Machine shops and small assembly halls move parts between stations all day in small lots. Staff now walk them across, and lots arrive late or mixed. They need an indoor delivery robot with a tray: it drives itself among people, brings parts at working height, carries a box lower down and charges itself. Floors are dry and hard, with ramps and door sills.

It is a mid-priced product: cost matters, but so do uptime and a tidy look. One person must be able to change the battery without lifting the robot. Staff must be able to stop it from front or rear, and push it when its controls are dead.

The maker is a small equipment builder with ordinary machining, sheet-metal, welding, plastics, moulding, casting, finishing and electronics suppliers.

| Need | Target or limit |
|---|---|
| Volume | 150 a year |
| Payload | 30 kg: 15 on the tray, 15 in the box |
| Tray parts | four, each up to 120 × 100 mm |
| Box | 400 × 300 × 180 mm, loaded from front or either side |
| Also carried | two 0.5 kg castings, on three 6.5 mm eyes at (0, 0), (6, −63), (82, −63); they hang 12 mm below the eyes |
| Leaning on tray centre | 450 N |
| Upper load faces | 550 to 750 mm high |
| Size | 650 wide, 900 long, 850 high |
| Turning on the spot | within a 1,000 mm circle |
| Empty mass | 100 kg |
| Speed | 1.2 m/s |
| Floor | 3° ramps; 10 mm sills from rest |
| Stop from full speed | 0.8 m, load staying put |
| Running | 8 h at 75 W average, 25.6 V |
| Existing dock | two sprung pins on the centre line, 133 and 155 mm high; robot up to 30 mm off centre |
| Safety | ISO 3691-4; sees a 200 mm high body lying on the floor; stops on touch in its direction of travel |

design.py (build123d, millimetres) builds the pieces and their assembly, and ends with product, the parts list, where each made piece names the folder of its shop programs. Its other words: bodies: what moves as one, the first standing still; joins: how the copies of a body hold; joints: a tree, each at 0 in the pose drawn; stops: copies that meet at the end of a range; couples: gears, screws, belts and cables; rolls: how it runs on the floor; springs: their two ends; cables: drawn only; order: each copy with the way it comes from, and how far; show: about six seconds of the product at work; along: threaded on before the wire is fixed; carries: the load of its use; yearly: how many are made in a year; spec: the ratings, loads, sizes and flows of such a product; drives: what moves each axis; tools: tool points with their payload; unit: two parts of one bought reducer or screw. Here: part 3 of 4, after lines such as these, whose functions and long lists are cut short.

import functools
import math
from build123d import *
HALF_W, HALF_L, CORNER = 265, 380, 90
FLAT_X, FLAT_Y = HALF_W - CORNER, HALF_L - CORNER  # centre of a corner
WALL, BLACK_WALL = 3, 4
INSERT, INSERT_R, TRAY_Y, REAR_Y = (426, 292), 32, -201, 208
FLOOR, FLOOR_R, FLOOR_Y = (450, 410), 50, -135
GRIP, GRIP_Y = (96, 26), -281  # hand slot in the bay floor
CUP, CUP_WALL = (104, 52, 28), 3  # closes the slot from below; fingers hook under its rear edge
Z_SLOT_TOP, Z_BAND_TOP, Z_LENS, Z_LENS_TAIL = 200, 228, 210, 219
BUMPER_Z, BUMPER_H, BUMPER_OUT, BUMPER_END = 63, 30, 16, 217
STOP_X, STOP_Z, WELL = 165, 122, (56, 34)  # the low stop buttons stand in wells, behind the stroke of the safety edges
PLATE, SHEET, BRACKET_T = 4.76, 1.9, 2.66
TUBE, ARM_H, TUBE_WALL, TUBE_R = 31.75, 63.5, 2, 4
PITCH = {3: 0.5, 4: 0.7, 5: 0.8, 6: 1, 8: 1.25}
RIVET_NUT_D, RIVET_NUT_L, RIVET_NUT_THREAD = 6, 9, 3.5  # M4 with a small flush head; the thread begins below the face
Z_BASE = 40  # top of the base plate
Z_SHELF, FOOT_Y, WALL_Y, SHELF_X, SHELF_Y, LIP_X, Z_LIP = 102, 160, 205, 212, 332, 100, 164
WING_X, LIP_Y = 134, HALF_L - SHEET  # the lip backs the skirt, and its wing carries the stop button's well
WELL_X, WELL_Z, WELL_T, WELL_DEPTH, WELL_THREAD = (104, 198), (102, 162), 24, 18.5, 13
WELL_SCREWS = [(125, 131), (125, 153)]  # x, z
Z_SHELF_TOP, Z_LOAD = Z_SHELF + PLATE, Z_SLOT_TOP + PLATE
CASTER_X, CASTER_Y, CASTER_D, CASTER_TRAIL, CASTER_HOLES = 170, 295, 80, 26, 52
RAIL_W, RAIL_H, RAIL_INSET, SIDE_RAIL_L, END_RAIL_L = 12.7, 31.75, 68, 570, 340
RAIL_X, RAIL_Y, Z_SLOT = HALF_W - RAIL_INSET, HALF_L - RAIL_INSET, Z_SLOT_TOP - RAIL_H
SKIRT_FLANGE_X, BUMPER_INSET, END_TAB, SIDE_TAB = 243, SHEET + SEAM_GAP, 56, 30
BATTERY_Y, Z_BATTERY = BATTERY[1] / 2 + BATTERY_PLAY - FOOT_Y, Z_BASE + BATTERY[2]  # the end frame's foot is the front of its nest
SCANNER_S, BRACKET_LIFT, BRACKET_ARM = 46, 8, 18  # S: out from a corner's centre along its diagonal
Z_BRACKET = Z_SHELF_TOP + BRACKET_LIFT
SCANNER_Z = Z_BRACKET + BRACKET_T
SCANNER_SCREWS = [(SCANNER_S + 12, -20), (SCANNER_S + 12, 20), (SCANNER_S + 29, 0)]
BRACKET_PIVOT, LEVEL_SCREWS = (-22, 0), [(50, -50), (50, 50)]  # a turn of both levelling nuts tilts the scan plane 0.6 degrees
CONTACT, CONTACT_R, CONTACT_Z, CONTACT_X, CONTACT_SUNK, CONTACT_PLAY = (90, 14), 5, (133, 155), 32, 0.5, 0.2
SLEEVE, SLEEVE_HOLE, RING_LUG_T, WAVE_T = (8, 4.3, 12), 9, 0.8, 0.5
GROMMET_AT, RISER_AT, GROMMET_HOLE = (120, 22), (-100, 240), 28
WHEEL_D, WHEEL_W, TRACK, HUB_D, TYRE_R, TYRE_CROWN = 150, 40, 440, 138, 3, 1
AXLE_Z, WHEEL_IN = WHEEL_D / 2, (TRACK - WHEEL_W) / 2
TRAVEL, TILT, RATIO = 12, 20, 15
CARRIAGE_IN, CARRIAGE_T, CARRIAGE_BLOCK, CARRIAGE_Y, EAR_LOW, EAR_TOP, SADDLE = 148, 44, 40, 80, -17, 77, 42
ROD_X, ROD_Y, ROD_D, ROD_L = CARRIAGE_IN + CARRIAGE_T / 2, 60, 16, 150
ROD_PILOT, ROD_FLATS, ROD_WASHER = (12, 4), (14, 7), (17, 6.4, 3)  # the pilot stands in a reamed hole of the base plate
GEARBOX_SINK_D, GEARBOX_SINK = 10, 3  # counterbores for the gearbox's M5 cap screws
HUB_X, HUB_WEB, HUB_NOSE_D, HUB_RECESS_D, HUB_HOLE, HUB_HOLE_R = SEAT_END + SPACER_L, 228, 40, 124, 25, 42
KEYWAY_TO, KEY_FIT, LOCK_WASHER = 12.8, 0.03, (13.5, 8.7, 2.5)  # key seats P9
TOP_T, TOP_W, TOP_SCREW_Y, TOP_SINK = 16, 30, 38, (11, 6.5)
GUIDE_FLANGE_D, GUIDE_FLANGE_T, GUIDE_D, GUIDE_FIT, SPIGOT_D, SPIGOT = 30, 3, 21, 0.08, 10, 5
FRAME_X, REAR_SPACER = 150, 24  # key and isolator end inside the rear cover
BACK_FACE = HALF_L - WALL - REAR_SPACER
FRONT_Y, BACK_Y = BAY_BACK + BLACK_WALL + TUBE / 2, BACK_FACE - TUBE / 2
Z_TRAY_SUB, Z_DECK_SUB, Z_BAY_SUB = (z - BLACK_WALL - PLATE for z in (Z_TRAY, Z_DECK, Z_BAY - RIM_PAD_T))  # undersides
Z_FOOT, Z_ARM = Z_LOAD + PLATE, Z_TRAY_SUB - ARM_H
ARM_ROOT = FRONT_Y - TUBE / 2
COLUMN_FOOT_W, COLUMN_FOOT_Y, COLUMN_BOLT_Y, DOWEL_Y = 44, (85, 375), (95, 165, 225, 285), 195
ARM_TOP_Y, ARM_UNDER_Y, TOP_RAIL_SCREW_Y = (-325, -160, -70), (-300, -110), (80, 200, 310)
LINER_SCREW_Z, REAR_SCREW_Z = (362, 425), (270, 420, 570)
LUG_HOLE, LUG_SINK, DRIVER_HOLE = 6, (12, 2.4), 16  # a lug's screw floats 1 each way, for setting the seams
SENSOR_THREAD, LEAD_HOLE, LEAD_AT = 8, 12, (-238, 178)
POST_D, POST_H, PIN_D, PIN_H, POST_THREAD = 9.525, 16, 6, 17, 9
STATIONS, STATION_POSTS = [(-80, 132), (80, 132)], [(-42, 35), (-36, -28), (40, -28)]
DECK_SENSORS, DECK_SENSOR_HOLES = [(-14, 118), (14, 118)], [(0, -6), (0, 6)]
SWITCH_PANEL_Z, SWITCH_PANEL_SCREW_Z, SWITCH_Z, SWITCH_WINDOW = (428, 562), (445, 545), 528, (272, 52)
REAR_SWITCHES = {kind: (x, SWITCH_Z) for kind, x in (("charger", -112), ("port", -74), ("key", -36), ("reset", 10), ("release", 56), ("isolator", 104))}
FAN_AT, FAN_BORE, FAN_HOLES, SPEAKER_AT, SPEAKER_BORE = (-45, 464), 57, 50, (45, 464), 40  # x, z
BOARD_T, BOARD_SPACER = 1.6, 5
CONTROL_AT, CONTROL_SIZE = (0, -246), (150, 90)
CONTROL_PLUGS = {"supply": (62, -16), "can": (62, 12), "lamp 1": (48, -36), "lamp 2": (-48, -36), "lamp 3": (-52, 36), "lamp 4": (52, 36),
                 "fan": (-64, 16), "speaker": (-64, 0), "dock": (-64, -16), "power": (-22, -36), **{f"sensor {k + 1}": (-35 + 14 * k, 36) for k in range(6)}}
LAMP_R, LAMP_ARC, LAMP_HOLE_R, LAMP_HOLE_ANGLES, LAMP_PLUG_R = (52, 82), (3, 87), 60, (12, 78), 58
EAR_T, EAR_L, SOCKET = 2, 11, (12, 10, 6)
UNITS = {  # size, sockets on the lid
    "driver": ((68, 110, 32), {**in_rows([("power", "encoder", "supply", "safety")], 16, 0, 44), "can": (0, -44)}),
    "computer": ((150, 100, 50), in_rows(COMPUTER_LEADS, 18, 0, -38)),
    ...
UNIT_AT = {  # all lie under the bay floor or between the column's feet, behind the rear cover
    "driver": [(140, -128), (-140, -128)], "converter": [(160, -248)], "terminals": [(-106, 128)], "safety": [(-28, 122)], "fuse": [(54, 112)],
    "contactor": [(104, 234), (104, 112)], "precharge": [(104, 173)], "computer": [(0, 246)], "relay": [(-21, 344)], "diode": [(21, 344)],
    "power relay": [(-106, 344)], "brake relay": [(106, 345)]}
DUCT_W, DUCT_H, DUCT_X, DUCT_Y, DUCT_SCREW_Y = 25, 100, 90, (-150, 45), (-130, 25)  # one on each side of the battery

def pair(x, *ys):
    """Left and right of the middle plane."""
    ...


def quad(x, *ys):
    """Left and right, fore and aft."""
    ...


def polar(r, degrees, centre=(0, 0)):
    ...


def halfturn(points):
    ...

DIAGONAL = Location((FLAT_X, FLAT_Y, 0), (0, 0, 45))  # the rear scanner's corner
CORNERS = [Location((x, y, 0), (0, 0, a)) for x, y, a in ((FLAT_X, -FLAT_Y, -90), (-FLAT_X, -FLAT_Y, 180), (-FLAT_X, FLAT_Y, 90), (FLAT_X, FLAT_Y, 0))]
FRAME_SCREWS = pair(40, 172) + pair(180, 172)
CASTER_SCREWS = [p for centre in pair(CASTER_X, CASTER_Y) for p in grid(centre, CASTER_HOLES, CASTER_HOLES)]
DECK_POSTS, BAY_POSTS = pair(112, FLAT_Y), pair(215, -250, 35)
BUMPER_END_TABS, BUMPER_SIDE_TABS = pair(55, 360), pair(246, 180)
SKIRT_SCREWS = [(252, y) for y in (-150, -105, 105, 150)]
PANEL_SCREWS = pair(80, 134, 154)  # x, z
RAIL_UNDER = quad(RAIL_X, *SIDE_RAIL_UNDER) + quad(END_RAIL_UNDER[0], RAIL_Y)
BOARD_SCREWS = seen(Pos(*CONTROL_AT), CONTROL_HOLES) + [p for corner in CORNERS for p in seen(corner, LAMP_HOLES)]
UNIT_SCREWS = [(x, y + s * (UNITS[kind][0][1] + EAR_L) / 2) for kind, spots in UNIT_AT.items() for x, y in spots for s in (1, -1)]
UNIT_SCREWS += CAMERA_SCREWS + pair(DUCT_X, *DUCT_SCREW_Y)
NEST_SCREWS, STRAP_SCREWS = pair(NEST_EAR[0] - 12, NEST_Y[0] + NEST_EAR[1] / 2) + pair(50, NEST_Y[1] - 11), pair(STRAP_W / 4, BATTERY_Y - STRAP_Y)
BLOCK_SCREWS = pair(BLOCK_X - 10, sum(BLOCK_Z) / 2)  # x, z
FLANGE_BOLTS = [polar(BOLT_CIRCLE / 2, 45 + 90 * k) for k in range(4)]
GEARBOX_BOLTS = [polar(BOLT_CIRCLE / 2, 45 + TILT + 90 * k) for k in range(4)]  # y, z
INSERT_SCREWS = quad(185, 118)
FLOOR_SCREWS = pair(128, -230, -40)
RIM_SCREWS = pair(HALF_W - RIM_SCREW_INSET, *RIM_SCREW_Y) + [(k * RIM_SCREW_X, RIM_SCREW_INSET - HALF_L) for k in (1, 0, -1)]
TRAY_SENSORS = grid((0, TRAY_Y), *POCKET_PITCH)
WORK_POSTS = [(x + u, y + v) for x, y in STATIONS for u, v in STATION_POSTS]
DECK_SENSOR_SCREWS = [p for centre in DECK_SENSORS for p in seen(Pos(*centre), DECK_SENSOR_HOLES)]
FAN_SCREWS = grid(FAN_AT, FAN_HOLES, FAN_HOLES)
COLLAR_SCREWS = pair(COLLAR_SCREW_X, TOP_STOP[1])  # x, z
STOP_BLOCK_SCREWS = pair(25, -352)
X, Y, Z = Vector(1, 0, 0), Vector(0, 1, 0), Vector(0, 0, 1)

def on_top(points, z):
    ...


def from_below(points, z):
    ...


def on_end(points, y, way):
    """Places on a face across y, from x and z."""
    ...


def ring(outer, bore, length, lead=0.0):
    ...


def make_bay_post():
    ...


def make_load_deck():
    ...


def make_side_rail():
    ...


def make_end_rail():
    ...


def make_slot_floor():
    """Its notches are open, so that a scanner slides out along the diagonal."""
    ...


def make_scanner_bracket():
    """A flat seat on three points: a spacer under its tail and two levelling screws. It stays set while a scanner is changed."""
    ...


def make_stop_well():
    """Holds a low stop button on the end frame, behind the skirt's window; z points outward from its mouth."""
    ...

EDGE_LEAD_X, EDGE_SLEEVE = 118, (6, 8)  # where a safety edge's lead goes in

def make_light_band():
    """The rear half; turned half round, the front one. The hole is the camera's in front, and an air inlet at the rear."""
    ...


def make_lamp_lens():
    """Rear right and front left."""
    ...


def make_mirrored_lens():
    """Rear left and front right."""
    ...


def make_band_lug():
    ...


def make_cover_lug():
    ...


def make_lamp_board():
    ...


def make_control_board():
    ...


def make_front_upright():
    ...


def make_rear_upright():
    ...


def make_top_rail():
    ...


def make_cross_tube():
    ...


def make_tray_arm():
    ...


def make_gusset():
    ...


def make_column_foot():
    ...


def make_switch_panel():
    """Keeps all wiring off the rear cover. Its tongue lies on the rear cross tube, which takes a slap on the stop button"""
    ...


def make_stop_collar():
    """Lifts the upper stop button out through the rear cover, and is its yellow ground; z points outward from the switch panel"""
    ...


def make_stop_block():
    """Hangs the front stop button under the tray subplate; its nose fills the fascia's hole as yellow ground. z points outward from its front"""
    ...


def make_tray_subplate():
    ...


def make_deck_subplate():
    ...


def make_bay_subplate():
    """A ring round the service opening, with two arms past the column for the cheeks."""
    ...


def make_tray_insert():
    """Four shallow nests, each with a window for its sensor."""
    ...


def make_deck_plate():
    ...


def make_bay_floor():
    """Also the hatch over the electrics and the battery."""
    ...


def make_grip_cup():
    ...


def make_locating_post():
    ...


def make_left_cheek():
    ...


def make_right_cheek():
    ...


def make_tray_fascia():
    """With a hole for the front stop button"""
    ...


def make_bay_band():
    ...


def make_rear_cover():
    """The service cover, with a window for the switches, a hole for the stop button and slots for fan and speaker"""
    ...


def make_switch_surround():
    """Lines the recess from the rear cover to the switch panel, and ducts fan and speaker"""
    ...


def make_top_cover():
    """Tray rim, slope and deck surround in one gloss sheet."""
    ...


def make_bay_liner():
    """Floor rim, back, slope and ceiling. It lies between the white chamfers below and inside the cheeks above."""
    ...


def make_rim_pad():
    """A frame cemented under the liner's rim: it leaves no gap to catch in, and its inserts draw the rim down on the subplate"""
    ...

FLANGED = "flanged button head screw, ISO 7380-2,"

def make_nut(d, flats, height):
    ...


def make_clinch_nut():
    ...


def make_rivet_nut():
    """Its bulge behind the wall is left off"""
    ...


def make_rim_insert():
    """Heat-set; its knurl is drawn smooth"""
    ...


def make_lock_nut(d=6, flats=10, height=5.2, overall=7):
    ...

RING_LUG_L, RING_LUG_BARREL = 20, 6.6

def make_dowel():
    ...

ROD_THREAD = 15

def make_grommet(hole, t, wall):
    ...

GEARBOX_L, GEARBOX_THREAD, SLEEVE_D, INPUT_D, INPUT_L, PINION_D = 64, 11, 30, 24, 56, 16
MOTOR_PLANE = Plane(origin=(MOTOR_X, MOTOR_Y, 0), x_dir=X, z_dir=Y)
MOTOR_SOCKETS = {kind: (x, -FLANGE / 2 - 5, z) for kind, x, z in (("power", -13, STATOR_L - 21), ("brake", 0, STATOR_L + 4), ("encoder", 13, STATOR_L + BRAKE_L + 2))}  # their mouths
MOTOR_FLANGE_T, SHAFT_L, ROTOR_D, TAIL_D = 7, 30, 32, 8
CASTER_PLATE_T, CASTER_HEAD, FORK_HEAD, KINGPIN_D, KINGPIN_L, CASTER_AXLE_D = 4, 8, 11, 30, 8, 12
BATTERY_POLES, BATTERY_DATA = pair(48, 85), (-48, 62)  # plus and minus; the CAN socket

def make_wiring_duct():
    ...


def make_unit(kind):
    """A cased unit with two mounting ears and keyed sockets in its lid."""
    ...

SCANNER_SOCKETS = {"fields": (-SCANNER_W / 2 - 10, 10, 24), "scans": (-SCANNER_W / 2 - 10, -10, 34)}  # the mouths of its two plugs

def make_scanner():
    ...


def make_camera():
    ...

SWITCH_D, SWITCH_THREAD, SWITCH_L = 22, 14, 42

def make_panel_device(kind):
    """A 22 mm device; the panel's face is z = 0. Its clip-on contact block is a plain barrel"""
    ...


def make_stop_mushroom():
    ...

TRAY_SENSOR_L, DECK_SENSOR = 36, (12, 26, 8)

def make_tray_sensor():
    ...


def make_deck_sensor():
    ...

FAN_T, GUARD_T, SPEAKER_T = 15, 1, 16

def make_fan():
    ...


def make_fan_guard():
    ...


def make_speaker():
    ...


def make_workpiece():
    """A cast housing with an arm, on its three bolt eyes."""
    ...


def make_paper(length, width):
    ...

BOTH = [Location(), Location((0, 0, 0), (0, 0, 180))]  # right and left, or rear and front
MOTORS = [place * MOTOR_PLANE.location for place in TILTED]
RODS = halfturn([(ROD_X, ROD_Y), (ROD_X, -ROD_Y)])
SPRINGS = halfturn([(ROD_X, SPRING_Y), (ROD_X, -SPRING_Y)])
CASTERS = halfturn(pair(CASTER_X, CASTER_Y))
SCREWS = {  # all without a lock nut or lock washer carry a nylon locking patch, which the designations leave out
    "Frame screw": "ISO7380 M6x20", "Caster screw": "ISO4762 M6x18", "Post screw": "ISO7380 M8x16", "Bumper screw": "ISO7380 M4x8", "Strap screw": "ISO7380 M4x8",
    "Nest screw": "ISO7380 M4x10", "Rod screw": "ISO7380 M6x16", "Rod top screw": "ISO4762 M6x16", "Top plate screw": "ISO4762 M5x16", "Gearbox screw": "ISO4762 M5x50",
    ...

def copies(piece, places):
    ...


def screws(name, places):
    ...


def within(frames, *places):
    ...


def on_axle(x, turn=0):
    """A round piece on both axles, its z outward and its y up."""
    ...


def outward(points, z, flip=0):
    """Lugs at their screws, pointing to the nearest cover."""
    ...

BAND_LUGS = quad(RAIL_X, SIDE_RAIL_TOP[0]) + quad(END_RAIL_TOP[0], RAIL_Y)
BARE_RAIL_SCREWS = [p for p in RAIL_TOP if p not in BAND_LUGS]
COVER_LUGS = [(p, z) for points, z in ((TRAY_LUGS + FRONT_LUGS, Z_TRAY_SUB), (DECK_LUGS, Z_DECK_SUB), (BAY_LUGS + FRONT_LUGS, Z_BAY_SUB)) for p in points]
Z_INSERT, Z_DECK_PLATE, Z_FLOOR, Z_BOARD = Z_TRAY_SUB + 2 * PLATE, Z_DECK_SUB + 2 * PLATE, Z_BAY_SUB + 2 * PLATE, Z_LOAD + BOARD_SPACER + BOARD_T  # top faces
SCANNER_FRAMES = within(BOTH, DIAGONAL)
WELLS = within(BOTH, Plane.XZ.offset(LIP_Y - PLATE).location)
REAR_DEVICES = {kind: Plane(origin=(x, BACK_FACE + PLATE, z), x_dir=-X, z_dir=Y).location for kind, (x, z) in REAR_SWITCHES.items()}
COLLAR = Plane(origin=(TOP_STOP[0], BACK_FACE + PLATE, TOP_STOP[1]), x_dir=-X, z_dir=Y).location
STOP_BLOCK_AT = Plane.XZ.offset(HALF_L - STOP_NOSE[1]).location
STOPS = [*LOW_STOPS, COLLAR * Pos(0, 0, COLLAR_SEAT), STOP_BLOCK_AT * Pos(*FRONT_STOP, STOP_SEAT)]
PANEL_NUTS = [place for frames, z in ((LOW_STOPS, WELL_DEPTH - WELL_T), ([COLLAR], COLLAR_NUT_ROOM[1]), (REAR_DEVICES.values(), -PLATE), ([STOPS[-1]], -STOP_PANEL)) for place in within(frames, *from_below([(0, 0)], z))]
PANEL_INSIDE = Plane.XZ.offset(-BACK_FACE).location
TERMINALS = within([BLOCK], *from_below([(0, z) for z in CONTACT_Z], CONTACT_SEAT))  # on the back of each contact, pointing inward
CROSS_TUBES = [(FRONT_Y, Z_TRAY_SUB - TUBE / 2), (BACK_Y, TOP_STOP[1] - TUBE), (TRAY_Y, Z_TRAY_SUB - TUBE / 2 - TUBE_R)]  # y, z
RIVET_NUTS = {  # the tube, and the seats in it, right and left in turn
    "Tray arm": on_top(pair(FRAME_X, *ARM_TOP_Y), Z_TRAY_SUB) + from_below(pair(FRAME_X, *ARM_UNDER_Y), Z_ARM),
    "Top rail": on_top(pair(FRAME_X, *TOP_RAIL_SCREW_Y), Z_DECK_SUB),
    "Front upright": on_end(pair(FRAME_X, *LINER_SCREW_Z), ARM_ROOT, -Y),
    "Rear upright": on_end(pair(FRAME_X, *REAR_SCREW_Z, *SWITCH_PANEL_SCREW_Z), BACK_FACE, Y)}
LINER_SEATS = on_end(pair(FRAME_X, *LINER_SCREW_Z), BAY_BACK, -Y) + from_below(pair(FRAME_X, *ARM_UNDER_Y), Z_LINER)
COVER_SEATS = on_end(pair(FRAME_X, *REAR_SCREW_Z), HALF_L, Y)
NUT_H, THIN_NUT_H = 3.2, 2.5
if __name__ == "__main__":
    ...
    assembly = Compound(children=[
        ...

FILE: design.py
        *copies(make_stop_well(), WELLS),  # Stop well
        *copies(make_panel_device("stop"), STOPS),  # Stop button
        *copies(make_stop_mushroom(), STOPS),  # Stop mushroom
        *copies(make_nut(SWITCH_D, 26, 4), PANEL_NUTS),  # Panel nut
        *copies(ring(8, 4.3, BRACKET_LIFT), within(SCANNER_FRAMES, Pos(*BRACKET_PIVOT, Z_SHELF_TOP))),  # Bracket spacer
        *copies(make_nut(5, 8, THIN_NUT_H), within(SCANNER_FRAMES, *from_below(LEVEL_SCREWS, Z_BRACKET))),  # Levelling nut
        *copies(make_scanner_bracket(), within(SCANNER_FRAMES, Pos(0, 0, Z_BRACKET))),  # Scanner bracket
        *copies(make_lock_nut(5, 8, 4.7, 6.2), within(SCANNER_FRAMES, *on_top(LEVEL_SCREWS, SCANNER_Z))),  # Bracket nut
        *copies(make_scanner(), within(SCANNER_FRAMES, Pos(SCANNER_S, 0, SCANNER_Z))),  # Scanner
        Location((0, 0, Z_SLOT_TOP)) * make_load_deck(),  # Load deck-1
        *copies(make_clinch_nut(), from_below(pair(FRAME_X, *COLUMN_BOLT_Y), Z_SLOT_TOP)),  # Clinch nut
        *copies(make_dowel(), on_top(pair(FRAME_X, DOWEL_Y), Z_SLOT_TOP)),  # Dowel
        *copies(make_grommet(GROMMET_HOLE, PLATE, 3), on_top(halfturn([GROMMET_AT, RISER_AT]), Z_SLOT_TOP)),  # Grommet
        *copies(make_side_rail(), on_top(pair(RAIL_X, 0), Z_SLOT + RAIL_H / 2)),  # Side rail
        *copies(make_end_rail(), within(BOTH, Location((0, RAIL_Y, Z_SLOT + RAIL_H / 2), (0, 0, 90)))),  # End rail
        Location((0, 0, Z_SLOT)) * make_slot_floor(),  # Slot floor-1
        *copies(make_light_band(), BOTH),  # Light band
        *copies(make_lamp_lens(), BOTH),  # Lamp lens
        *copies(make_mirrored_lens(), BOTH),  # Mirrored lens
        *copies(make_band_lug(), outward(BAND_LUGS, Z_LOAD)),  # Band lug
        *copies(make_lamp_board(), within(CORNERS, Pos(0, 0, Z_LOAD + BOARD_SPACER))),  # Lamp board
        Location((*CONTROL_AT, Z_LOAD + BOARD_SPACER)) * make_control_board(),  # Control board-1
        *copies(ring(6, 3.2, BOARD_SPACER), on_top(BOARD_SCREWS, Z_LOAD)),  # Board spacer
        *copies(make_unit("driver"), on_top(UNIT_AT["driver"], Z_LOAD)),  # Servo driver
        *copies(make_unit("computer"), on_top(UNIT_AT["computer"], Z_LOAD)),  # Computer
        *copies(make_unit("safety"), on_top(UNIT_AT["safety"], Z_LOAD)),  # Safety controller
        *copies(make_unit("contactor"), on_top(UNIT_AT["contactor"], Z_LOAD)),  # Contactor
        *copies(make_unit("converter"), on_top(UNIT_AT["converter"], Z_LOAD)),  # Converter
        *copies(make_unit("precharge"), on_top(UNIT_AT["precharge"], Z_LOAD)),  # Precharge resistor
        *copies(make_unit("relay"), on_top(UNIT_AT["relay"], Z_LOAD)),  # Charging relay
        *copies(make_unit("power relay"), on_top(UNIT_AT["power relay"], Z_LOAD)),  # Power relay
        *copies(make_unit("brake relay"), on_top(UNIT_AT["brake relay"], Z_LOAD)),  # Brake relay
        *copies(make_unit("diode"), on_top(UNIT_AT["diode"], Z_LOAD)),  # Charging diode
        *copies(make_unit("fuse"), on_top(UNIT_AT["fuse"], Z_LOAD)),  # Fuse holder
        *copies(make_unit("terminals"), on_top(UNIT_AT["terminals"], Z_LOAD)),  # Terminal block
        Location((0, 0, Z_LOAD)) * make_camera(),  # Depth camera-1
        *copies(make_wiring_duct(), on_top(pair(DUCT_X, 0), Z_LOAD)),  # Wiring duct
        *copies(make_bay_post(), on_top(BAY_POSTS, Z_LOAD)),  # Bay post
        *copies(make_column_foot(), on_top(pair(FRAME_X, 0), Z_LOAD)),  # Column foot
        *copies(make_front_upright(), within(on_top(pair(FRAME_X, FRONT_Y), Z_FOOT), Rot(90, 0, 0))),  # Front upright
        *copies(make_rear_upright(), within(on_top(pair(FRAME_X, BACK_Y), Z_FOOT), Rot(90, 0, 0))),  # Rear upright
        *copies(make_top_rail(), on_top(pair(FRAME_X, 0), Z_DECK_SUB - TUBE / 2)),  # Top rail
        *copies(make_tray_arm(), on_top(pair(FRAME_X, 0), Z_ARM + ARM_H / 2)),  # Tray arm
        *copies(make_cross_tube(), [Location((0, y, z), (0, 0, 90)) for y, z in CROSS_TUBES]),  # Cross tube
        *copies(make_gusset(), within(on_top(pair(FRAME_X, ARM_ROOT), Z_ARM), Plane.YZ.location)),  # Gusset
        *copies(make_rivet_nut(), sum(RIVET_NUTS.values(), [])),  # Rivet nut
        Location((0, 0, Z_TRAY_SUB)) * make_tray_subplate(),  # Tray subplate-1
        Location((0, 0, Z_DECK_SUB)) * make_deck_subplate(),  # Deck subplate-1
        Location((0, 0, Z_BAY_SUB)) * make_bay_subplate(),  # Bay subplate-1
        *copies(make_tray_sensor(), on_top(TRAY_SENSORS, Z_TRAY_SUB + PLATE - 0.5)),  # Tray sensor
        *copies(make_nut(SENSOR_THREAD, 13, 4), from_below(TRAY_SENSORS, Z_TRAY_SUB)),  # Sensor nut
        Location((0, 0, Z_BAY_SUB + PLATE)) * make_rim_pad(),  # Rim pad-1
        *copies(make_rim_insert(), from_below(RIM_SCREWS, Z_BAY_SUB + PLATE)),  # Rim insert
        Location() * make_bay_liner(),  # Bay liner-1
        Location() * make_left_cheek(),  # Left cheek-1
        Location() * make_right_cheek(),  # Right cheek-1
        BOTH[1] * make_tray_fascia(),  # Tray fascia-1
        BOTH[1] * make_bay_band(),  # Bay band-1
        *copies(make_cover_lug(), [outward([p], z, 180)[0] for p, z in COVER_LUGS]),  # Cover lug
        Location() * make_top_cover(),  # Top cover-1
        Location((*LEAD_AT, Z_DECK_SUB)) * make_grommet(LEAD_HOLE, PLATE + BLACK_WALL, 1.7),  # Deck grommet-1
        Location((0, TRAY_Y, Z_INSERT - PLATE)) * make_tray_insert(),  # Tray insert-1
        Location((0, REAR_Y, Z_DECK_PLATE - PLATE)) * make_deck_plate(),  # Deck plate-1
        Location((0, FLOOR_Y, Z_FLOOR - PLATE)) * make_bay_floor(),  # Bay floor-1
        Location((0, GRIP_Y + (CUP[1] - GRIP[1]) / 2 - CUP_WALL, Z_FLOOR - PLATE)) * make_grip_cup(),  # Grip cup-1
        *copies(make_locating_post(), on_top(WORK_POSTS, Z_DECK_PLATE)),  # Locating post
        *copies(make_deck_sensor(), on_top(DECK_SENSORS, Z_DECK_PLATE)),  # Deck sensor
        *copies(make_workpiece(), on_top(STATIONS, Z_DECK_PLATE + POST_H)),  # Workpiece
        Location((20, 312, Z_DECK_PLATE)) * make_paper(250, 136),  # Job sheet-1
        Location((88, -321, Z_FLOOR), (0, 0, 10)) * make_paper(95, 20),  # Paper strip-1
        Location() * make_rear_cover(),  # Rear cover-1
        *copies(ring(10, 4.3, REAR_SPACER), on_end(pair(FRAME_X, *REAR_SCREW_Z), HALF_L - WALL, -Y)),  # Cover spacer
        Plane.XZ.offset(WALL - HALF_L).location * make_switch_surround(),  # Switch surround-1
        Location() * make_switch_panel(),  # Switch panel-1
        COLLAR * make_stop_collar(),  # Stop collar-1
        STOP_BLOCK_AT * make_stop_block(),  # Stop block-1
        REAR_DEVICES["key"] * make_panel_device("key"),  # Key switch-1
        REAR_DEVICES["reset"] * make_panel_device("reset"),  # Reset button-1
        REAR_DEVICES["release"] * make_panel_device("release"),  # Brake release button-1
        REAR_DEVICES["isolator"] * make_panel_device("isolator"),  # Isolator-1
        REAR_DEVICES["port"] * make_panel_device("port"),  # Service port-1
        REAR_DEVICES["charger"] * make_panel_device("charger"),  # Charging socket-1
        PANEL_INSIDE * Pos(*FAN_AT) * make_fan(),  # Fan-1
        PANEL_INSIDE * Pos(*FAN_AT, FAN_T) * make_fan_guard(),  # Fan guard-1
        PANEL_INSIDE * Pos(*SPEAKER_AT) * make_speaker(),  # Speaker-1
        *screws("Frame screw", from_below(halfturn(FRAME_SCREWS), Z_BASE - PLATE)),  # Frame screw
        *screws("Caster screw", on_top(halfturn(CASTER_SCREWS), Z_SHELF_TOP)),  # Caster screw
        *screws("Post screw", from_below(halfturn(DECK_POSTS), Z_SHELF) + on_top(halfturn(DECK_POSTS), Z_LOAD)),  # Post screw
        *screws("Bumper screw", on_top(halfturn(BUMPER_END_TABS + BUMPER_SIDE_TABS), Z_BASE + BRACKET_T)),  # Bumper screw
        *screws("Nest screw", on_top(NEST_SCREWS, Z_BASE + PLATE)),  # Nest screw
        *screws("Strap screw", on_top(STRAP_SCREWS, Z_LOAD + SHEET)),  # Strap screw
        *screws("Rod screw", from_below(RODS, Z_BASE - PLATE - ROD_WASHER[2])),  # Rod screw
        *screws("Rod top screw", on_top(RODS, Z_SLOT_TOP - TOP_SINK[1])),  # Rod top screw
        *screws("Top plate screw", on_top(quad(ROD_X, TOP_SCREW_Y), Z_LOAD)),  # Top plate screw
        *screws("Gearbox screw", within(on_axle(CARRIAGE_IN + CARRIAGE_T - GEARBOX_SINK), *on_top(GEARBOX_BOLTS, 0))),  # Gearbox screw
        *screws("Motor screw", within(MOTORS, *on_top(FLANGE_BOLTS, MOTOR_FLANGE_T))),  # Motor screw
        *screws("Wheel screw", on_axle(HUB_WEB + PLATE + LOCK_WASHER[2])),  # Wheel screw

        *screws("Skirt screw", from_below(halfturn(SKIRT_SCREWS), Z_BASE - PLATE - SHEET)),  # Skirt screw
        *screws("Panel screw", on_end(PANEL_SCREWS, -HALF_L - SHEET, -Y)),  # Panel screw
        *screws("Skirt end screw", on_end(PANEL_SCREWS, HALF_L, Y)),  # Skirt end screw
        *screws("Block screw", on_end(BLOCK_SCREWS, LIP_Y, Y)),  # Block screw
        *screws("Well screw", within(WELLS, *on_top(WELL_SCREWS, PLATE))),  # Well screw
        *screws("Contact screw", on_end(pair(CONTACT_X, *CONTACT_Z), HALF_L - CONTACT_SUNK, Y)),  # Contact screw
        *screws("Terminal screw", on_end([(0, z) for z in CONTACT_Z], HALF_L - CONTACT_SUNK, Y)),  # Terminal screw
        *screws("Bracket screw", within(SCANNER_FRAMES, Pos(*BRACKET_PIVOT, SCANNER_Z))),  # Bracket screw
        *screws("Levelling screw", within(SCANNER_FRAMES, *from_below(LEVEL_SCREWS, Z_SHELF))),  # Levelling screw
        *screws("Scanner screw", within(SCANNER_FRAMES, *from_below(SCANNER_SCREWS, Z_BRACKET))),  # Scanner screw
        *screws("Rail screw", on_top(BARE_RAIL_SCREWS, Z_LOAD) + on_top(BAND_LUGS, Z_LOAD + SHEET)),  # Rail screw
        *screws("Slot floor screw", from_below(RAIL_UNDER, Z_SLOT - SHEET)),  # Slot floor screw
        *screws("Bay post screw", from_below(BAY_POSTS, Z_SLOT_TOP)),  # Bay post screw
        *screws("Unit screw", on_top(UNIT_SCREWS, Z_LOAD + EAR_T)),  # Unit screw
        *screws("Board screw", on_top(BOARD_SCREWS, Z_BOARD)),  # Board screw
        *screws("Column screw", on_top(pair(FRAME_X, *COLUMN_BOLT_Y), Z_FOOT)),  # Column screw
        *screws("Bay subplate screw", on_top(BAY_POSTS, Z_BAY_SUB + PLATE)),  # Bay subplate screw
        *screws("Subplate screw", on_top(pair(FRAME_X, *ARM_TOP_Y), Z_TRAY_SUB + PLATE) + on_top(pair(FRAME_X, *TOP_RAIL_SCREW_Y), Z_DECK_SUB + PLATE)),  # Subplate screw
        *screws("Lug screw", [Location((*p, z + PLATE - LUG_SINK[1])) for p, z in COVER_LUGS]),  # Lug screw
        *screws("Liner screw", LINER_SEATS),  # Liner screw
        *screws("Rim screw", from_below(RIM_SCREWS, Z_BAY_SUB)),  # Rim screw
        *screws("Plate screw", within([Pos(0, TRAY_Y, Z_INSERT), Pos(0, REAR_Y, Z_DECK_PLATE)], *on_top(INSERT_SCREWS, 0))),  # Plate screw
        *screws("Floor screw", on_top(FLOOR_SCREWS, Z_FLOOR)),  # Floor screw
        *screws("Locating screw", from_below(WORK_POSTS, Z_DECK_PLATE - PLATE)),  # Locating screw
        *screws("Sensor screw", on_top(DECK_SENSOR_SCREWS, Z_DECK_PLATE + DECK_SENSOR[2])),  # Sensor screw
        *screws("Fan screw", on_end(FAN_SCREWS, BACK_FACE - FAN_T - GUARD_T, -Y)),  # Fan screw
        *screws("Collar screw", on_end(COLLAR_SCREWS, BACK_FACE, -Y)),  # Collar screw
        *screws("Stop block screw", on_top(STOP_BLOCK_SCREWS, Z_TRAY_SUB + PLATE)),  # Stop block screw
        *screws("Switch panel screw", on_end(pair(FRAME_X, *SWITCH_PANEL_SCREW_Z), BACK_FACE + PLATE, Y)),  # Switch panel screw
        *screws("Rear cover screw", COVER_SEATS),  # Rear cover screw
    ])


def cable(d, finish, *corners, bend=4):
    """A lead through these corners, each bent to so many diameters where there is room."""
    way = [Vector(*p) for p in corners]
    runs = [(b - a).normalized() for a, b in zip(way, way[1:])]
    through = [(way[0], runs[0])]
    for before, corner, after, into, out in zip(way, way[1:], way[2:], runs, runs[1:]):
        tangent = d * math.tan(math.radians(into.get_angle(out)) / 2)
        back = min(bend * tangent, max(4 * tangent, 0.45 * min((corner - before).length, (after - corner).length)))
        through += [(corner - into * back, into), (corner + out * back, out)]
    through.append((way[-1], runs[-1]))
    return {"d": d, "finish": finish, "through": [["frame", [round(v, 2) for v in p], [round(v, 3) for v in t]] for p, t in through]}


def twin(*corners):
    """A red and a black core side by side."""
    return [cable(1.6, finish, *[(x + dx, y + dx, z + dx * (0 < k < len(corners) - 1)) for k, (x, y, z) in enumerate(corners)]) for finish, dx in ((RED, 0.9), (BLACK, -0.9))]


def socket(kind, name, copy=0, dx=0):
    (x, y), ((_, _, h), sockets) = UNIT_AT[kind][copy], UNITS[kind]
    return x + sockets[name][0] + dx, y + sockets[name][1], Z_LOAD + h + SOCKET[2]


def plug(name):
    return CONTROL_AT[0] + CONTROL_PLUGS[name][0], CONTROL_AT[1] + CONTROL_PLUGS[name][1], Z_BOARD


def onward(z, end, *via):
    """On at height z, and down into a socket."""
    return [*[(x, y, z) for x, y in via], (end[0], end[1], z), end]


def over(start, z, end, *via):
    return [start, *onward(z, end, start[:2], *via)]


def from_rear(start, y, z, end, *via):
    """From the switch panel, down inside the column at y."""
    return [start, (start[0], y, start[2]), *onward(z, end, (start[0], y), *via)]


def rear_device(kind, dx=0, dz=0):
    return REAR_SWITCHES[kind][0] + dx, BACK_FACE + PLATE - SWITCH_L, SWITCH_Z + dz


def duct(side, column):
    """Forward through the right (1) or left (-1) duct, in one of its three columns."""
    return [(side * DUCT_X + 7 * column, y) for y in (DUCT_Y[1] + 22, DUCT_Y[0] - 22)]


def riser(half, low, place, z, end, *via):
    """From the chassis' rear end (half -1: its front) up through one of six places in the grommet."""
    low = [(half * u, half * v, w) for u, v, w in [*low, (*polar(7, 60 * place, RISER_AT), low[-1][2])]]
    return [*low, *onward(z, end, low[-1][:2], *via)]


def motor_lead(k, kind, z, end, *via):
    """It hangs in a loop from the sprung motor to the grommet."""
    s, (d, finish, mouth, aside, (dx, dy)) = (1, -1)[k], MOTOR_LEADS[kind]
    start = MOTORS[k] * Pos(*MOTOR_SOCKETS[mouth]) * Pos(aside, 0, 0)
    lead = cable(d, finish, *over((s * (GROMMET_AT[0] + dx), s * (GROMMET_AT[1] + dy), Z_SLOT_TOP - 3), z, end, *via))
    lead["through"].insert(0, [f"{SIDES[k]} carriage", list(start.position), list(-Plane(start).z_dir)])
    return lead


def deck_lead(k, z, way, top, *loop):
    x, y, drop = LEAD_AT[0], LEAD_AT[1] + 4.4 * k - 2.2, -14 - 12 * k
    start = (DECK_SENSORS[k][0], DECK_SENSORS[k][1] - DECK_SENSOR[1] / 2, Z_DECK_PLATE + 4)
    outside = cable(3.5, BLACK, start, *loop, (x, y, top), (x, y, 400), bend=14)
    inside = cable(3.5, BLACK, (x, y, 400), (x, y, 345), (drop, y, 345), *onward(z, plug(f"sensor {4 - k}"), (drop, y), *way))
    return {**outside, "through": outside["through"] + inside["through"][1:]}


def tray_lead(k, z, way):
    x, y = TRAY_SENSORS[k]
    lane, low = x * (0.5 if y < TRAY_Y else 0.7), Z_ARM + 12
    return cable(3, GREY, (x, y, Z_TRAY_SUB + PLATE - 0.5 - TRAY_SENSOR_L), (x, y, low), (lane, y + 70, low), (lane, TRAY_DROP_Y, low),
                 *onward(z, plug(f"sensor {(6, 1, 5, 2)[k]}"), (lane, TRAY_DROP_Y), *way))


def beside(name):
    """Where a lead turns in to a plug on the control board's left edge."""
    return plug(name)[0] - 30, plug(name)[1]


RED, BLUE, BLACK, GREY, ORANGE, YELLOW = (f"{colour} rubber" for colour in ("red", "blue", "black", "grey", "orange", "yellow"))
PLUS, MINUS, BMS = ((x, BATTERY_Y + y, Z_BATTERY + SOCKET[2]) for x, y in (*BATTERY_POLES, BATTERY_DATA))
MOTOR_LEADS = {  # diameter, sheath, its socket on the motor, its place in that and in the grommet
    "power": (6.5, ORANGE, "power", 0, (-6, 0)), "brake": (3.5, GREY, "brake", 0, (0, 6.5)),
    "encoder": (4.5, BLACK, "encoder", -3, (2, -6)), "speed": (4, YELLOW, "encoder", 3, (7, 1))}
SCANNER_LEADS = {kind: [tuple((DIAGONAL * Pos(SCANNER_S + u - run, v, SCANNER_Z + w)).position) for run in (0, 45)] for kind, (u, v, w) in SCANNER_SOCKETS.items()}
STOP_LEAD = [(-STOP_X, LIP_Y - PLATE - WELL_DEPTH - SWITCH_L, STOP_Z), (-STOP_X, 245, STOP_Z)]
EDGE_LEAD = [(EDGE_LEAD_X, HALF_L - BUMPER_INSET - EDGE_SLEEVE[1], BUMPER_Z), (EDGE_LEAD_X, 352, BUMPER_Z), (EDGE_LEAD_X, 352, 122), (70, 320, 122)]
CONTACT_LEADS = [[tuple((terminal * Pos(RING_LUG_L + run, 0, SLEEVE[2] + RING_LUG_BARREL / 2)).position) for run in (0, 30)] for terminal in TERMINALS]
LAMP_PLUGS = [tuple((corner * Pos(*polar(LAMP_PLUG_R, 45), Z_BOARD)).position) for corner in CORNERS]
TOP_STOP_LEAD, FRONT_STOP_LEAD = (tuple((place * Pos(0, 0, -SWITCH_L)).position) for place in STOPS[2:])
TRAY_DROP_Y = 166


# ================================================================ product
def some(name, *numbers):
    return [f"{name}-{n}" for n in numbers]


def each(name, count, first=1):
    return some(name, *range(first, first + count))


def made(material, finish, *names):
    return {name: {"folder": name.lower().replace(" ", "_"), "material": material, "finish": finish} for name in names}


def bought(what, finish, grams, **more):
    return {"bought": what, "finish": finish, "grams": grams, **more}


def thread(d, start, end, male=False, pitch=None):
    return {"male": male, "d": d, "pitch": pitch or PITCH[d], "from": list(start), "to": list(end)}


def screw_piece(name):
    what, length = SCREWS[name], int(SCREWS[name].rpartition("x")[2])
    piece = {"bought": what, "finish": "zinc steel" if name in BRIGHT_SCREWS else "blackened steel"}
    return {**piece, "threads": [thread(4, (0, 0, 0), (0, 0, -length), True)]} if what.startswith(FLANGED) else piece


def put(names, way=None, travel=40):
    step = {"put": [names] if isinstance(names, str) else names}
    return step if way is None else {**step, "from": list(way), "travel": travel}


def led(names, *moves):
    return {"put": names, "path": [list(move) for move in moves]}


def group(name, steps, way, travel):
    return [{"group": name, "steps": steps}, put(f"@{name}", way, travel)]


def lugs_on(test):
    return [f"Cover lug-{k + 1}" for k, ((x, y), z) in enumerate(COVER_LUGS) if test(x, z)]


SIDES = ("right", "left")
CASTER_NAMES = ("rear right", "rear left", "front left", "front right")
GEARBOX, MOTOR = "right-angle planetary gearbox, 60 flange, 15:1, hollow output, 40 N m", "brushless servo motor 24 V 200 W, 3000 rpm, with 0.5 N m brake and sin/cos safety encoder"
CASTER, STOP = "twin-wheel swivel castor 80 mm, 60 kg", "emergency stop switch 22 mm, two NC contacts, 24 V 3 A"
SWITCH_THREADS = [thread(SWITCH_D, (0, 0, 0), (0, 0, -SWITCH_THREAD), True, 1)]
BRIGHT_SCREWS = ("Plate screw", "Sensor screw", "Contact screw", "Terminal screw", "Rear cover screw", "Skirt screw", "Skirt end screw")
COVER_HOLDS = {"Left cheek-1": lugs_on(lambda x, z: x < -FLAT_X), "Right cheek-1": lugs_on(lambda x, z: x > FLAT_X),
               "Tray fascia-1": lugs_on(lambda x, z: abs(x) < FLAT_X and z == Z_TRAY_SUB), "Bay band-1": lugs_on(lambda x, z: abs(x) < FLAT_X and z == Z_BAY_SUB)}
BAND_HOLDS = {1: (1, 2, 5, 6), 2: (3, 4, 7, 8)}


def module_bodies(n):
    side, rods = SIDES[n - 1], (2 * n - 1, 2 * n)
    return {f"{side} carriage": [*[f"{name}-{n}" for name in ("Carriage", "Outer spacer", "Gearbox case", "Motor stator", "Motor brake", "Motor encoder")],
                                 *[f"{name}-{k}" for name in ("Ball bushing", "Bushing spacer", "Circlip", "Spring guide") for k in rods],
                                 *some("Ball bushing", *[k + 4 for k in rods]), *some("Bearing outer ring", n, n + 2),
                                 *each("Gearbox screw", 4, 4 * n - 3), *each("Motor screw", 4, 4 * n - 3)],
            f"{side} wheel": [*[f"{name}-{n}" for name in ("Axle", "Wheel key", "Gearbox key", "Wheel hub", "Tyre", "End washer", "Lock washer", "Wheel screw", "Gearbox output")],
                              *some("Bearing inner ring", n, n + 2), *some("Inner spacer", n, n + 2)],
            f"{side} rotor": [f"Motor rotor-{n}", f"Gearbox input-{n}"]}


def module_joins(n):
    """Ball bushings and outer rings slide into their H7 seats and are shut in."""
    return [*[[f"{name}-{k}", f"Carriage-{n}", how] for name, how in (("Spring guide", "press"), ("Circlip", "snap")) for k in (2 * n - 1, 2 * n)],
            *[[f"Spring guide-{k + 4}", f"Top plate-{n}", "press"] for k in (2 * n - 1, 2 * n)],
            *[[f"Bearing inner ring-{k}", f"Axle-{n}", "press"] for k in (n, n + 2)],
            [f"Wheel key-{n}", f"Axle-{n}", "press"], [f"Gearbox key-{n}", f"Axle-{n}", "press"], [f"Tyre-{n}", f"Wheel hub-{n}", "overmould"]]


def module_joints(n):
    side, s, motor = SIDES[n - 1], 3 - 2 * n, Plane(MOTORS[n - 1])
    return [{"name": f"{side} suspension", "type": "slide", "on": "frame", "moves": f"{side} carriage", "at": [s * ROD_X, 0, AXLE_Z], "axis": [0, 0, 1], "range": [-TRAVEL, TRAVEL]},
            {"name": f"{side} drive", "type": "hinge", "on": f"{side} carriage", "moves": f"{side} wheel", "at": [s * TRACK / 2, 0, AXLE_Z], "axis": [1, 0, 0]},
            {"name": f"{side} motor", "type": "hinge", "on": f"{side} carriage", "moves": f"{side} rotor", "at": list(motor.origin), "axis": list(motor.z_dir)}]


def caster_joints(n):
    name, (x, y) = CASTER_NAMES[n - 1], CASTERS[n - 1]
    return [{"name": f"{name} swivel", "type": "hinge", "on": "frame", "moves": f"{name} fork", "at": [x, y, Z_SHELF - CASTER_HEAD - 5], "axis": [0, 0, 1]},
            {"name": f"{name} roll", "type": "hinge", "on": f"{name} fork", "moves": f"{name} wheels", "at": [x, y + CASTER_TRAIL, CASTER_D / 2], "axis": [1, 0, 0]}]


def module_order(n):
    out, along, rods = X * (3 - 2 * n), Plane(MOTORS[n - 1]).z_dir, (2 * n - 1, 2 * n)
    bearing = lambda k: [f"Bearing outer ring-{k}", f"Bearing inner ring-{k}"]
    parts = lambda unit, *names: [f"{unit} {name}-{n}" for name in names]
    module = [put(f"Carriage-{n}"), put(some("Ball bushing", *rods), Z, 95), put(some("Bushing spacer", *rods), Z, 60),
              put(some("Ball bushing", *[k + 4 for k in rods]), Z, 45), put(some("Circlip", *rods), Z), put(some("Spring guide", *rods), Z, 45),
              put(bearing(n + 2), -out, 45), put([f"Outer spacer-{n}", f"Inner spacer-{n}"], -out), put(bearing(n), -out), put(f"Axle-{n}", -out, 85),
              put(f"Inner spacer-{n + 2}", out, 45), put([f"Gearbox key-{n}", f"Wheel key-{n}"], Z, 80),
              put(parts("Gearbox", "case", "output", "input"), -out, 45), put(each("Gearbox screw", 4, 4 * n - 3), out, 55),
              put(parts("Motor", "stator", "rotor", "brake", "encoder"), along), put(each("Motor screw", 4, 4 * n - 3), along, 110),
              *group(f"wheel {n}", [put(f"Wheel hub-{n}"), {"put": [f"Tyre-{n}"], "in_place": "poured"}], out, 45),  # injection moulded on
              put(f"End washer-{n}", out), put(f"Lock washer-{n}", out), put(f"Wheel screw-{n}", out)]
    return [*group(f"drive module {n}", module, Z, 160), put(some("Spring", *rods), Z, 75),
            *group(f"top plate {n}", [put(f"Top plate-{n}"), put(some("Spring guide", *[k + 4 for k in rods]), -Z)], Z, 40), put(some("Rod top screw", *rods), Z)]


def end_order(n):
    casters = [put([f"Caster {name}-{k}" for name in ("plate", "fork", "wheels")], -Z) for k in (2 * n - 1, 2 * n)]
    nuts = [led(some("Caster nut", *range(8 * n - 7 + k, 8 * n + 1, 2)), -10 * Z, 40 * (3 - 2 * n) * (1 - 2 * k) * X, -100 * Z) for k in (0, 1)]
    return [*group(f"bumper {n}", [put(f"Bumper rail-{n}"), put(f"Safety edge-{n}", Y * (3 - 2 * n), 200)], Z, 30), put(each("Bumper screw", 4, 4 * n - 3), Z),
            *group(f"end {n}", [put(f"End frame-{n}"), *casters, put(each("Caster screw", 8, 8 * n - 7), Z), *nuts, put(each("Deck post", 2, 2 * n - 1), Z),
                                put(each("Post screw", 2, 2 * n - 1) + each("Levelling screw", 2, 2 * n - 1), -Z),
                                put([*each("Levelling nut", 2, 2 * n - 1), f"Bracket spacer-{n}"], Z), put(f"Scanner bracket-{n}", Z),
                                put([*each("Bracket nut", 2, 2 * n - 1), f"Bracket screw-{n}"], Z)], Z, 110),
            put(each("Frame screw", 4, 4 * n - 3), -Z), put(each("Frame nut", 4, 4 * n - 3), Z)]


def stop_order(n):
    out = Y * (2 * n - 3)
    return [*group(f"stop well {n}", [put(f"Stop well-{n}"), put([f"Stop button-{n}", f"Stop mushroom-{n}"], out, 65), put(f"Panel nut-{n}", -out, 45)], Z, 70),
            put(each("Well screw", 2, 2 * n - 1), out)]


def column_side(n):
    return [put(f"Column foot-{n}"), put([f"Front upright-{n}", f"Rear upright-{n}"], Z), put(f"Top rail-{n}", Z), put(f"Tray arm-{n}", -Y), put(f"Gusset-{n}", -Y - Z)]


def covered(name, way, travel):
    return group(name[:-2].lower(), [put(name), put(COVER_HOLDS[name], -way)], way, travel)


RIVET_NUT_HOSTS = [f"{name}-{k % 2 + 1}" for name, seats in RIVET_NUTS.items() for k in range(len(seats))]
RIVET_NUT_WAYS = [Plane(seat).z_dir for seats in RIVET_NUTS.values() for seat in seats]
WELDS = [*[(f"{a}-{n}", f"{b}-{n}") for n in (1, 2) for a, b in (("Front upright", "Column foot"), ("Rear upright", "Column foot"), ("Top rail", "Front upright"),
                                                                ("Top rail", "Rear upright"), ("Tray arm", "Front upright"), ("Gusset", "Tray arm"), ("Gusset", "Front upright"))],
         *[(f"Cross tube-{k + 1}", f"{name}-{n}") for k, name in enumerate(("Front upright", "Rear upright", "Tray arm")) for n in (1, 2)]]

product = {
    "name": "Indoor tray carrier robot",
    "yearly": 150,
    "pieces": {
        **made("mild steel S235", "black paint", "Base plate", "End frame", "Bumper rail", "Scanner bracket", "Battery strap"),
        **made("mild steel S235", "dark grey paint", "Column foot", "Front upright", "Rear upright", "Top rail", "Cross tube", "Tray arm", "Gusset"),
        **made("steel DC01", "zinc steel", "Band lug"),
        **made("aluminium 5052-H32", "aluminium", "Cover lug"),
        **made("mild steel S235", "zinc steel", "End washer"),
        **made("free-cutting steel 11SMnPb30", "zinc steel", "Deck post", "Bay post"),
        **made("free-cutting steel 11SMnPb30", "blackened steel", "Inner spacer", "Outer spacer"),
        **made("steel C45", "blackened steel", "Axle"),
        **made("stainless steel 303", "stainless steel", "Locating post"),
        **made("spring steel", "blackened steel", "Spring"),
        **made("aluminium 6061-T6", "aluminium", "Carriage", "Top plate", "Wheel hub", "Tray subplate", "Deck subplate", "Bay subplate", "Battery nest"),
        **made("aluminium 6061-T6", "black paint", "Load deck", "Side rail", "End rail", "Bay floor", "Switch panel"),
        **made("aluminium 6061-T6", "#d6d6ce paint", "Tray insert", "Deck plate"),
        **made("aluminium 5052-H32", "black paint", "Slot floor"),
        **made("aluminium 5052-H32", "white paint", "Skirt"),
        **made("copper", "nickel", "Charging contact"),
        **made("ABS", "white plastic", "Left cheek", "Right cheek", "Tray fascia", "Bay band", "Rear cover"),
        **made("ABS", "black plastic", "Top cover", "Bay liner", "Rim pad"),
        **made("aluminium 5052-H32", "#2e3030 paint", "Front panel"),
        **made("acrylic", "#2e3030 plastic", "Light band"),
        **made("acrylic", "#b9d2e6 plastic", "Lamp lens", "Mirrored lens"),
        **made("acetal (POM)", "black plastic", "Spring guide", "Bushing spacer"),
        **made("acetal (POM)", "yellow plastic", "Stop well", "Stop collar", "Stop block"),
        **made("phenolic laminate", "black plastic", "Contact block"),
        **made("PETG", "black plastic", "Grip cup", "Switch surround"),
        **made("TPU", "dark grey rubber", "Tyre"),
        **made("rubber NBR", "black rubber", "Stop washer"),
        **made("FR4", "green plastic", "Control board", "Lamp board"),
        **{name: screw_piece(name) for name in SCREWS},
        "Contact nut": {"bought": "ISO4032 M4"}, "Sensor nut": {"bought": "ISO4035 M8x1"}, "Clinch nut": {"bought": "CLINCH M6"}, "Dowel": {"bought": "ISO2338 6x10"},
        "Caster nut": {"bought": "ISO7040 M6"}, "Frame nut": {"bought": "ISO7040 M6"}, "Bracket nut": {"bought": "ISO7040 M5"}, "Levelling nut": {"bought": "ISO4035 M5"},
        "Spring washer": {"bought": "DIN137 M4"}, "Rim insert": {"bought": "INSERT M4x4"}, "Rod washer": bought("thick washer DIN 7349, 6.4 x 17 x 3", "zinc steel", 4.6),
        "Circlip": bought("internal circlip DIN 472, 28 x 1.2", "blackened steel", 1.8, material="spring steel", flexible=True),
        "Bracket spacer": bought("steel spacer 4.3 x 8 x 8", "zinc steel", 2.2), "Contact sleeve": bought("tinned copper spacer 4.3 x 8 x 12", "copper", 3.8, material="copper"),
        "Ring lug": bought("tinned copper ring terminal, 4 mm2, for M4", "copper", 2, material="copper"),
        "Lock washer": bought("pair of wedge-locking washers M8", "zinc steel", 1.5),
        "Rivet nut": bought("blind rivet nut M4, small countersunk head, for a 6 mm hole", "zinc steel", 1.2, threads=[thread(4, (0, 0, -RIVET_NUT_THREAD), (0, 0, -RIVET_NUT_L))]),
        "Bearing outer ring": {"bought": "BEARING 6004"}, "Bearing inner ring": {"bought": "BEARING 6004"},
        "Wheel key": bought("parallel key DIN 6885 A 6x6x25", "steel", 7), "Gearbox key": bought("parallel key DIN 6885 A 5x5x25", "steel", 5),
        "Ball bushing": bought("linear ball bushing LM16UU with wipers", "steel", 69),
        "Guide rod": bought("hardened ground linear shaft 16 x 150, one end stepped to 12 with spanner flats, both ends tapped M6", "steel", 232,
                            threads=[thread(6, (0, 0, -ROD_PILOT[1]), (0, 0, ROD_THREAD - ROD_PILOT[1])), thread(6, (0, 0, ROD_L), (0, 0, ROD_L - ROD_THREAD))]),
        "Gearbox case": bought(GEARBOX, "aluminium", 1250, threads=[thread(5, plane.from_local_coords((*p, 0)), plane.from_local_coords((*p, -GEARBOX_THREAD)))
                                                                     for plane in (Plane.YZ.offset(CARRIAGE_IN), MOTOR_PLANE) for p in FLANGE_BOLTS]),
        "Gearbox output": bought(GEARBOX, "steel", 260), "Gearbox input": bought(GEARBOX, "steel", 190),
        "Motor stator": bought(MOTOR, "black paint", 650), "Motor rotor": bought(MOTOR, "steel", 300),
        "Motor brake": bought(MOTOR, "aluminium", 330), "Motor encoder": bought(MOTOR, "black plastic", 70),
        "Caster plate": bought(CASTER, "zinc steel", 320),
        "Caster fork": bought(CASTER, "zinc steel", 330), "Caster wheels": bought(CASTER, "dark grey rubber", 330),
        "Battery": bought("LiFePO4 battery pack 25.6 V 30 Ah, 60 A, with BMS protection, thermistor, CAN port and sunk handle", "blue plastic", 6400),
        "Battery pad": bought("self-adhesive foam pad 40 x 25 x 12", "black rubber", 2, material="foam"),
        "Wiring duct": bought("slotted wiring duct 25 x 100", "grey plastic", 95, material="PVC"),
        "Servo driver": bought("servo driver 24 V, 12 A, 30 A peak, CAN, with ramp-stop input and two-channel safe torque off", "dark grey paint", 330),
        "Computer": bought("industrial computer 12 V 25 W, passively cooled, with four Ethernet ports, two CAN ports, IMU and Wi-Fi", "aluminium", 950),
        "Safety controller": bought("two-channel safety controller 24 V 5 W, with speed monitor for two encoders, monitored reset, timed outputs and two brake outputs", "yellow plastic", 380),
        "Contactor": bought("DC contactor 24 V coil, 60 A, with mirror contact", "black plastic", 190),
        "Precharge resistor": bought("aluminium-housed resistor 10 ohm, 25 W pulse rating 100 J", "aluminium", 16),
        "Converter": bought("fused DC/DC converter 24 V to 12 V, 8 A", "aluminium", 200),
        "Charging relay": bought("relay 24 V coil, 40 A, with auxiliary contact", "black plastic", 40),
        "Power relay": bought("relay module, 12 V 0.4 W coil, one make contact 30 V 16 A", "black plastic", 40),
        "Brake relay": bought("force-guided relay module, 24 V 1 W coil, four changeover contacts 6 A, with suppressors", "grey plastic", 70),
        "Charging diode": bought("ideal diode module 60 V, 30 A", "aluminium", 35),
        "Fuse holder": bought("twin MIDI fuse holder with a 40 A and a 23 A fuse", "black plastic", 75),
        "Terminal block": bought("terminal block 10 way, 60 A, with two 20 A drive fuses, a 5 A logic fuse and a 2 A release fuse", "grey plastic", 135),
        "Scanner": bought("safety laser scanner 270 degrees, PL d, 24 V 5 W, with switched fields, two safe outputs and Ethernet", "black plastic", 600,
                          threads=[thread(4, (s - SCANNER_S, v, 0), (s - SCANNER_S, v, 8)) for s, v in SCANNER_SCREWS]),
        "Depth camera": bought("USB depth camera 5 V 2 W", "grey plastic", 75),
        "Safety edge": bought("pressure-sensing safety edge, EPDM, self-adhesive, 8k2", "black rubber", 300, material="rubber EPDM"),
        "Stop button": bought(STOP, "yellow plastic", 35, threads=SWITCH_THREADS), "Stop mushroom": bought(STOP, "red plastic", 6),
        "Key switch": bought("key switch 22 mm, off-on-start with spring return from start, three contacts, 24 V 10 A", "chrome", 50, threads=SWITCH_THREADS),
        "Reset button": bought("illuminated push button switch 22 mm, 24 V 3 A", "blue plastic", 35, threads=SWITCH_THREADS),
        "Brake release button": bought("push button switch 22 mm, 24 V 3 A", "white plastic", 30, threads=SWITCH_THREADS),
        "Isolator": bought("battery isolator switch 22 mm, 24 V 63 A", "red plastic", 80, threads=SWITCH_THREADS),
        "Service port": bought("Ethernet panel socket 22 mm with cap", "black plastic", 25, threads=SWITCH_THREADS),
        "Charging socket": bought("keyed two-pole panel socket 22 mm, 30 A, with a pilot contact that the plug opens, and cap", "black plastic", 30, threads=SWITCH_THREADS),
        "Panel nut": bought("panel nut M22x1", "black plastic", 3, threads=[thread(SWITCH_D, (0, 0, 0), (0, 0, 4), pitch=1)]),
        "Tray sensor": bought("diffuse photoelectric sensor M8, 12 V, NPN", "nickel", 10, threads=[thread(SENSOR_THREAD, (0, 0, 0), (0, 0, 6 - TRAY_SENSOR_L), True, 1)]),
        "Deck sensor": bought("miniature photoelectric sensor 12 V, NPN", "grey plastic", 6),
        "Fan": bought("fan 60 x 15, 12 V 1.5 W", "black plastic", 40), "Fan guard": bought("steel finger guard 60 x 60", "chrome", 8),
        "Speaker": bought("alarm speaker 50 mm, 12 V 1 W, with self-adhesive gasket", "black plastic", 35),
        "Grommet": bought("rubber grommet for a 28 mm hole", "black rubber", 3, material="rubber"),
        "Deck grommet": bought("rubber grommet for a 12 mm hole", "black rubber", 1, material="rubber"),
        "Board spacer": bought("nylon spacer 3.2 x 6 x 5", "white plastic", 0.2, material="PA6"),
        "Cover spacer": bought("ABS spacer 4.3 x 10 x 24", "white plastic", 1.6, material="ABS"),
        "Workpiece": bought("cast housing that is being carried", "#857f68 paint", 490, prop=True),
        "Job sheet": bought("sheet of paper", "white paint", 3, prop=True, material="card"),
        "Paper strip": bought("strip of paper", "#cfccbe paint", 0.2, prop=True, material="card"),
    },
    "bodies": {"frame": ["Base plate-1"], **module_bodies(1), **module_bodies(2),
               **{f"{name} {part}": [f"Caster {part}-{k + 1}"] for k, name in enumerate(CASTER_NAMES) for part in ("fork", "wheels")}},
    "joins": [
        *module_joins(1), *module_joins(2),
        *[[a, b, "weld"] for a, b in WELDS],
        *[[name, "Load deck-1", "press"] for name in each("Clinch nut", 8) + each("Dowel", 2)],
        *[[f"Safety edge-{n}", f"Bumper rail-{n}", "glue"] for n in (1, 2)], *[[name, "Base plate-1", "glue"] for name in each("Stop washer", 4)],
        *[[f"Band lug-{k}", f"Light band-{n}", "glue"] for n, lugs in BAND_HOLDS.items() for k in lugs],
        *[[f"{name}-{n}", f"Light band-{n}", "glue"] for name in ("Lamp lens", "Mirrored lens") for n in (1, 2)],
        *[[name, cover, "glue"] for cover, lugs in COVER_HOLDS.items() for name in lugs],
        *[[name, host, "crimp"] for name, host in zip(each("Rivet nut", len(RIVET_NUT_HOSTS)), RIVET_NUT_HOSTS)],
        *[[name, "Rear cover-1", "glue"] for name in [*each("Cover spacer", 6), "Switch surround-1"]], *[[name, "Battery strap-1", "glue"] for name in each("Battery pad", 2)],
        ["Rim pad-1", "Bay liner-1", "glue"], *[[name, "Rim pad-1", "press"] for name in each("Rim insert", len(RIM_SCREWS))], ["Grip cup-1", "Bay floor-1", "glue"],
        ["Top cover-1", "Tray subplate-1", "glue"], ["Top cover-1", "Deck subplate-1", "glue"], ["Speaker-1", "Switch panel-1", "glue"],  # by thin foam tape
        *[[f"Workpiece-{(k + 2) // 3}", f"Locating post-{k}", "rests"] for k in range(1, 7)], ["Job sheet-1", "Deck plate-1", "rests"], ["Paper strip-1", "Bay floor-1", "rests"],
    ],
    "joints": [*module_joints(1), *module_joints(2), *[joint for n in (1, 2, 3, 4) for joint in caster_joints(n)]],
    "stops": [stop for n, side in enumerate(SIDES, 1) for stop in (
        {"joint": f"{side} suspension", "at": -TRAVEL, "between": [f"Carriage-{n}", f"Stop washer-{2 * n}"]},
        {"joint": f"{side} suspension", "at": TRAVEL, "between": some("Spring guide", 2 * n, 2 * n + 4)})],
    "springs": [{"copy": f"Spring-{k + 1}", "from": ["frame", [x, y, Z_SLOT_TOP - TOP_T - GUIDE_FLANGE_T]],
                 "to": [f"{SIDES[k // 2]} carriage", [x, y, AXLE_Z + SADDLE + GUIDE_FLANGE_T]]} for k, (x, y) in enumerate(SPRINGS)],
    "couples": [{"follows": f"{side} motor", "drive": f"{side} drive", "ratio": RATIO * (3 - 2 * n), "between": [f"Gearbox input-{n}", f"Gearbox output-{n}"], "unit": True}
                for n, side in enumerate(SIDES, 1)],
    # 0.64 N m x 15 x 0.9; the peak is the driver's limit; 3000 rpm / 15 gives 1.57 m/s, and the speed monitor allows 1.25
    # Laden, the front castors bear 366 N and take 323 N to mount a 10 mm sill from rest: 12 N m a wheel for a moment, of 13.8 that the tyres pass on.
    "drives": [{"joint": f"{side} drive", "by": [f"Motor stator-{n}", f"Motor rotor-{n}"], "rated": 8.6, "peak": 20, "speed": 1200, "brake": True} for n, side in enumerate(SIDES, 1)],
    "rolls": {"along": [0, -1, 0], "wheels": [*[[f"{side} drive", f"Tyre-{n}"] for n, side in enumerate(SIDES, 1)],
                                              *[[f"{name} roll", f"Caster wheels-{n}"] for n, name in enumerate(CASTER_NAMES, 1)]]},
    "tools": [{"on": "Tray insert-1", "at": [0, TRAY_Y, Z_INSERT], "payload_kg": 15}, {"on": "Bay floor-1", "at": [0, FLOOR_Y, Z_FLOOR], "payload_kg": 15}],
    "carries": [{"on": ["Tray insert-1"], "newtons": 150}, {"on": ["Bay floor-1"], "newtons": 150}],
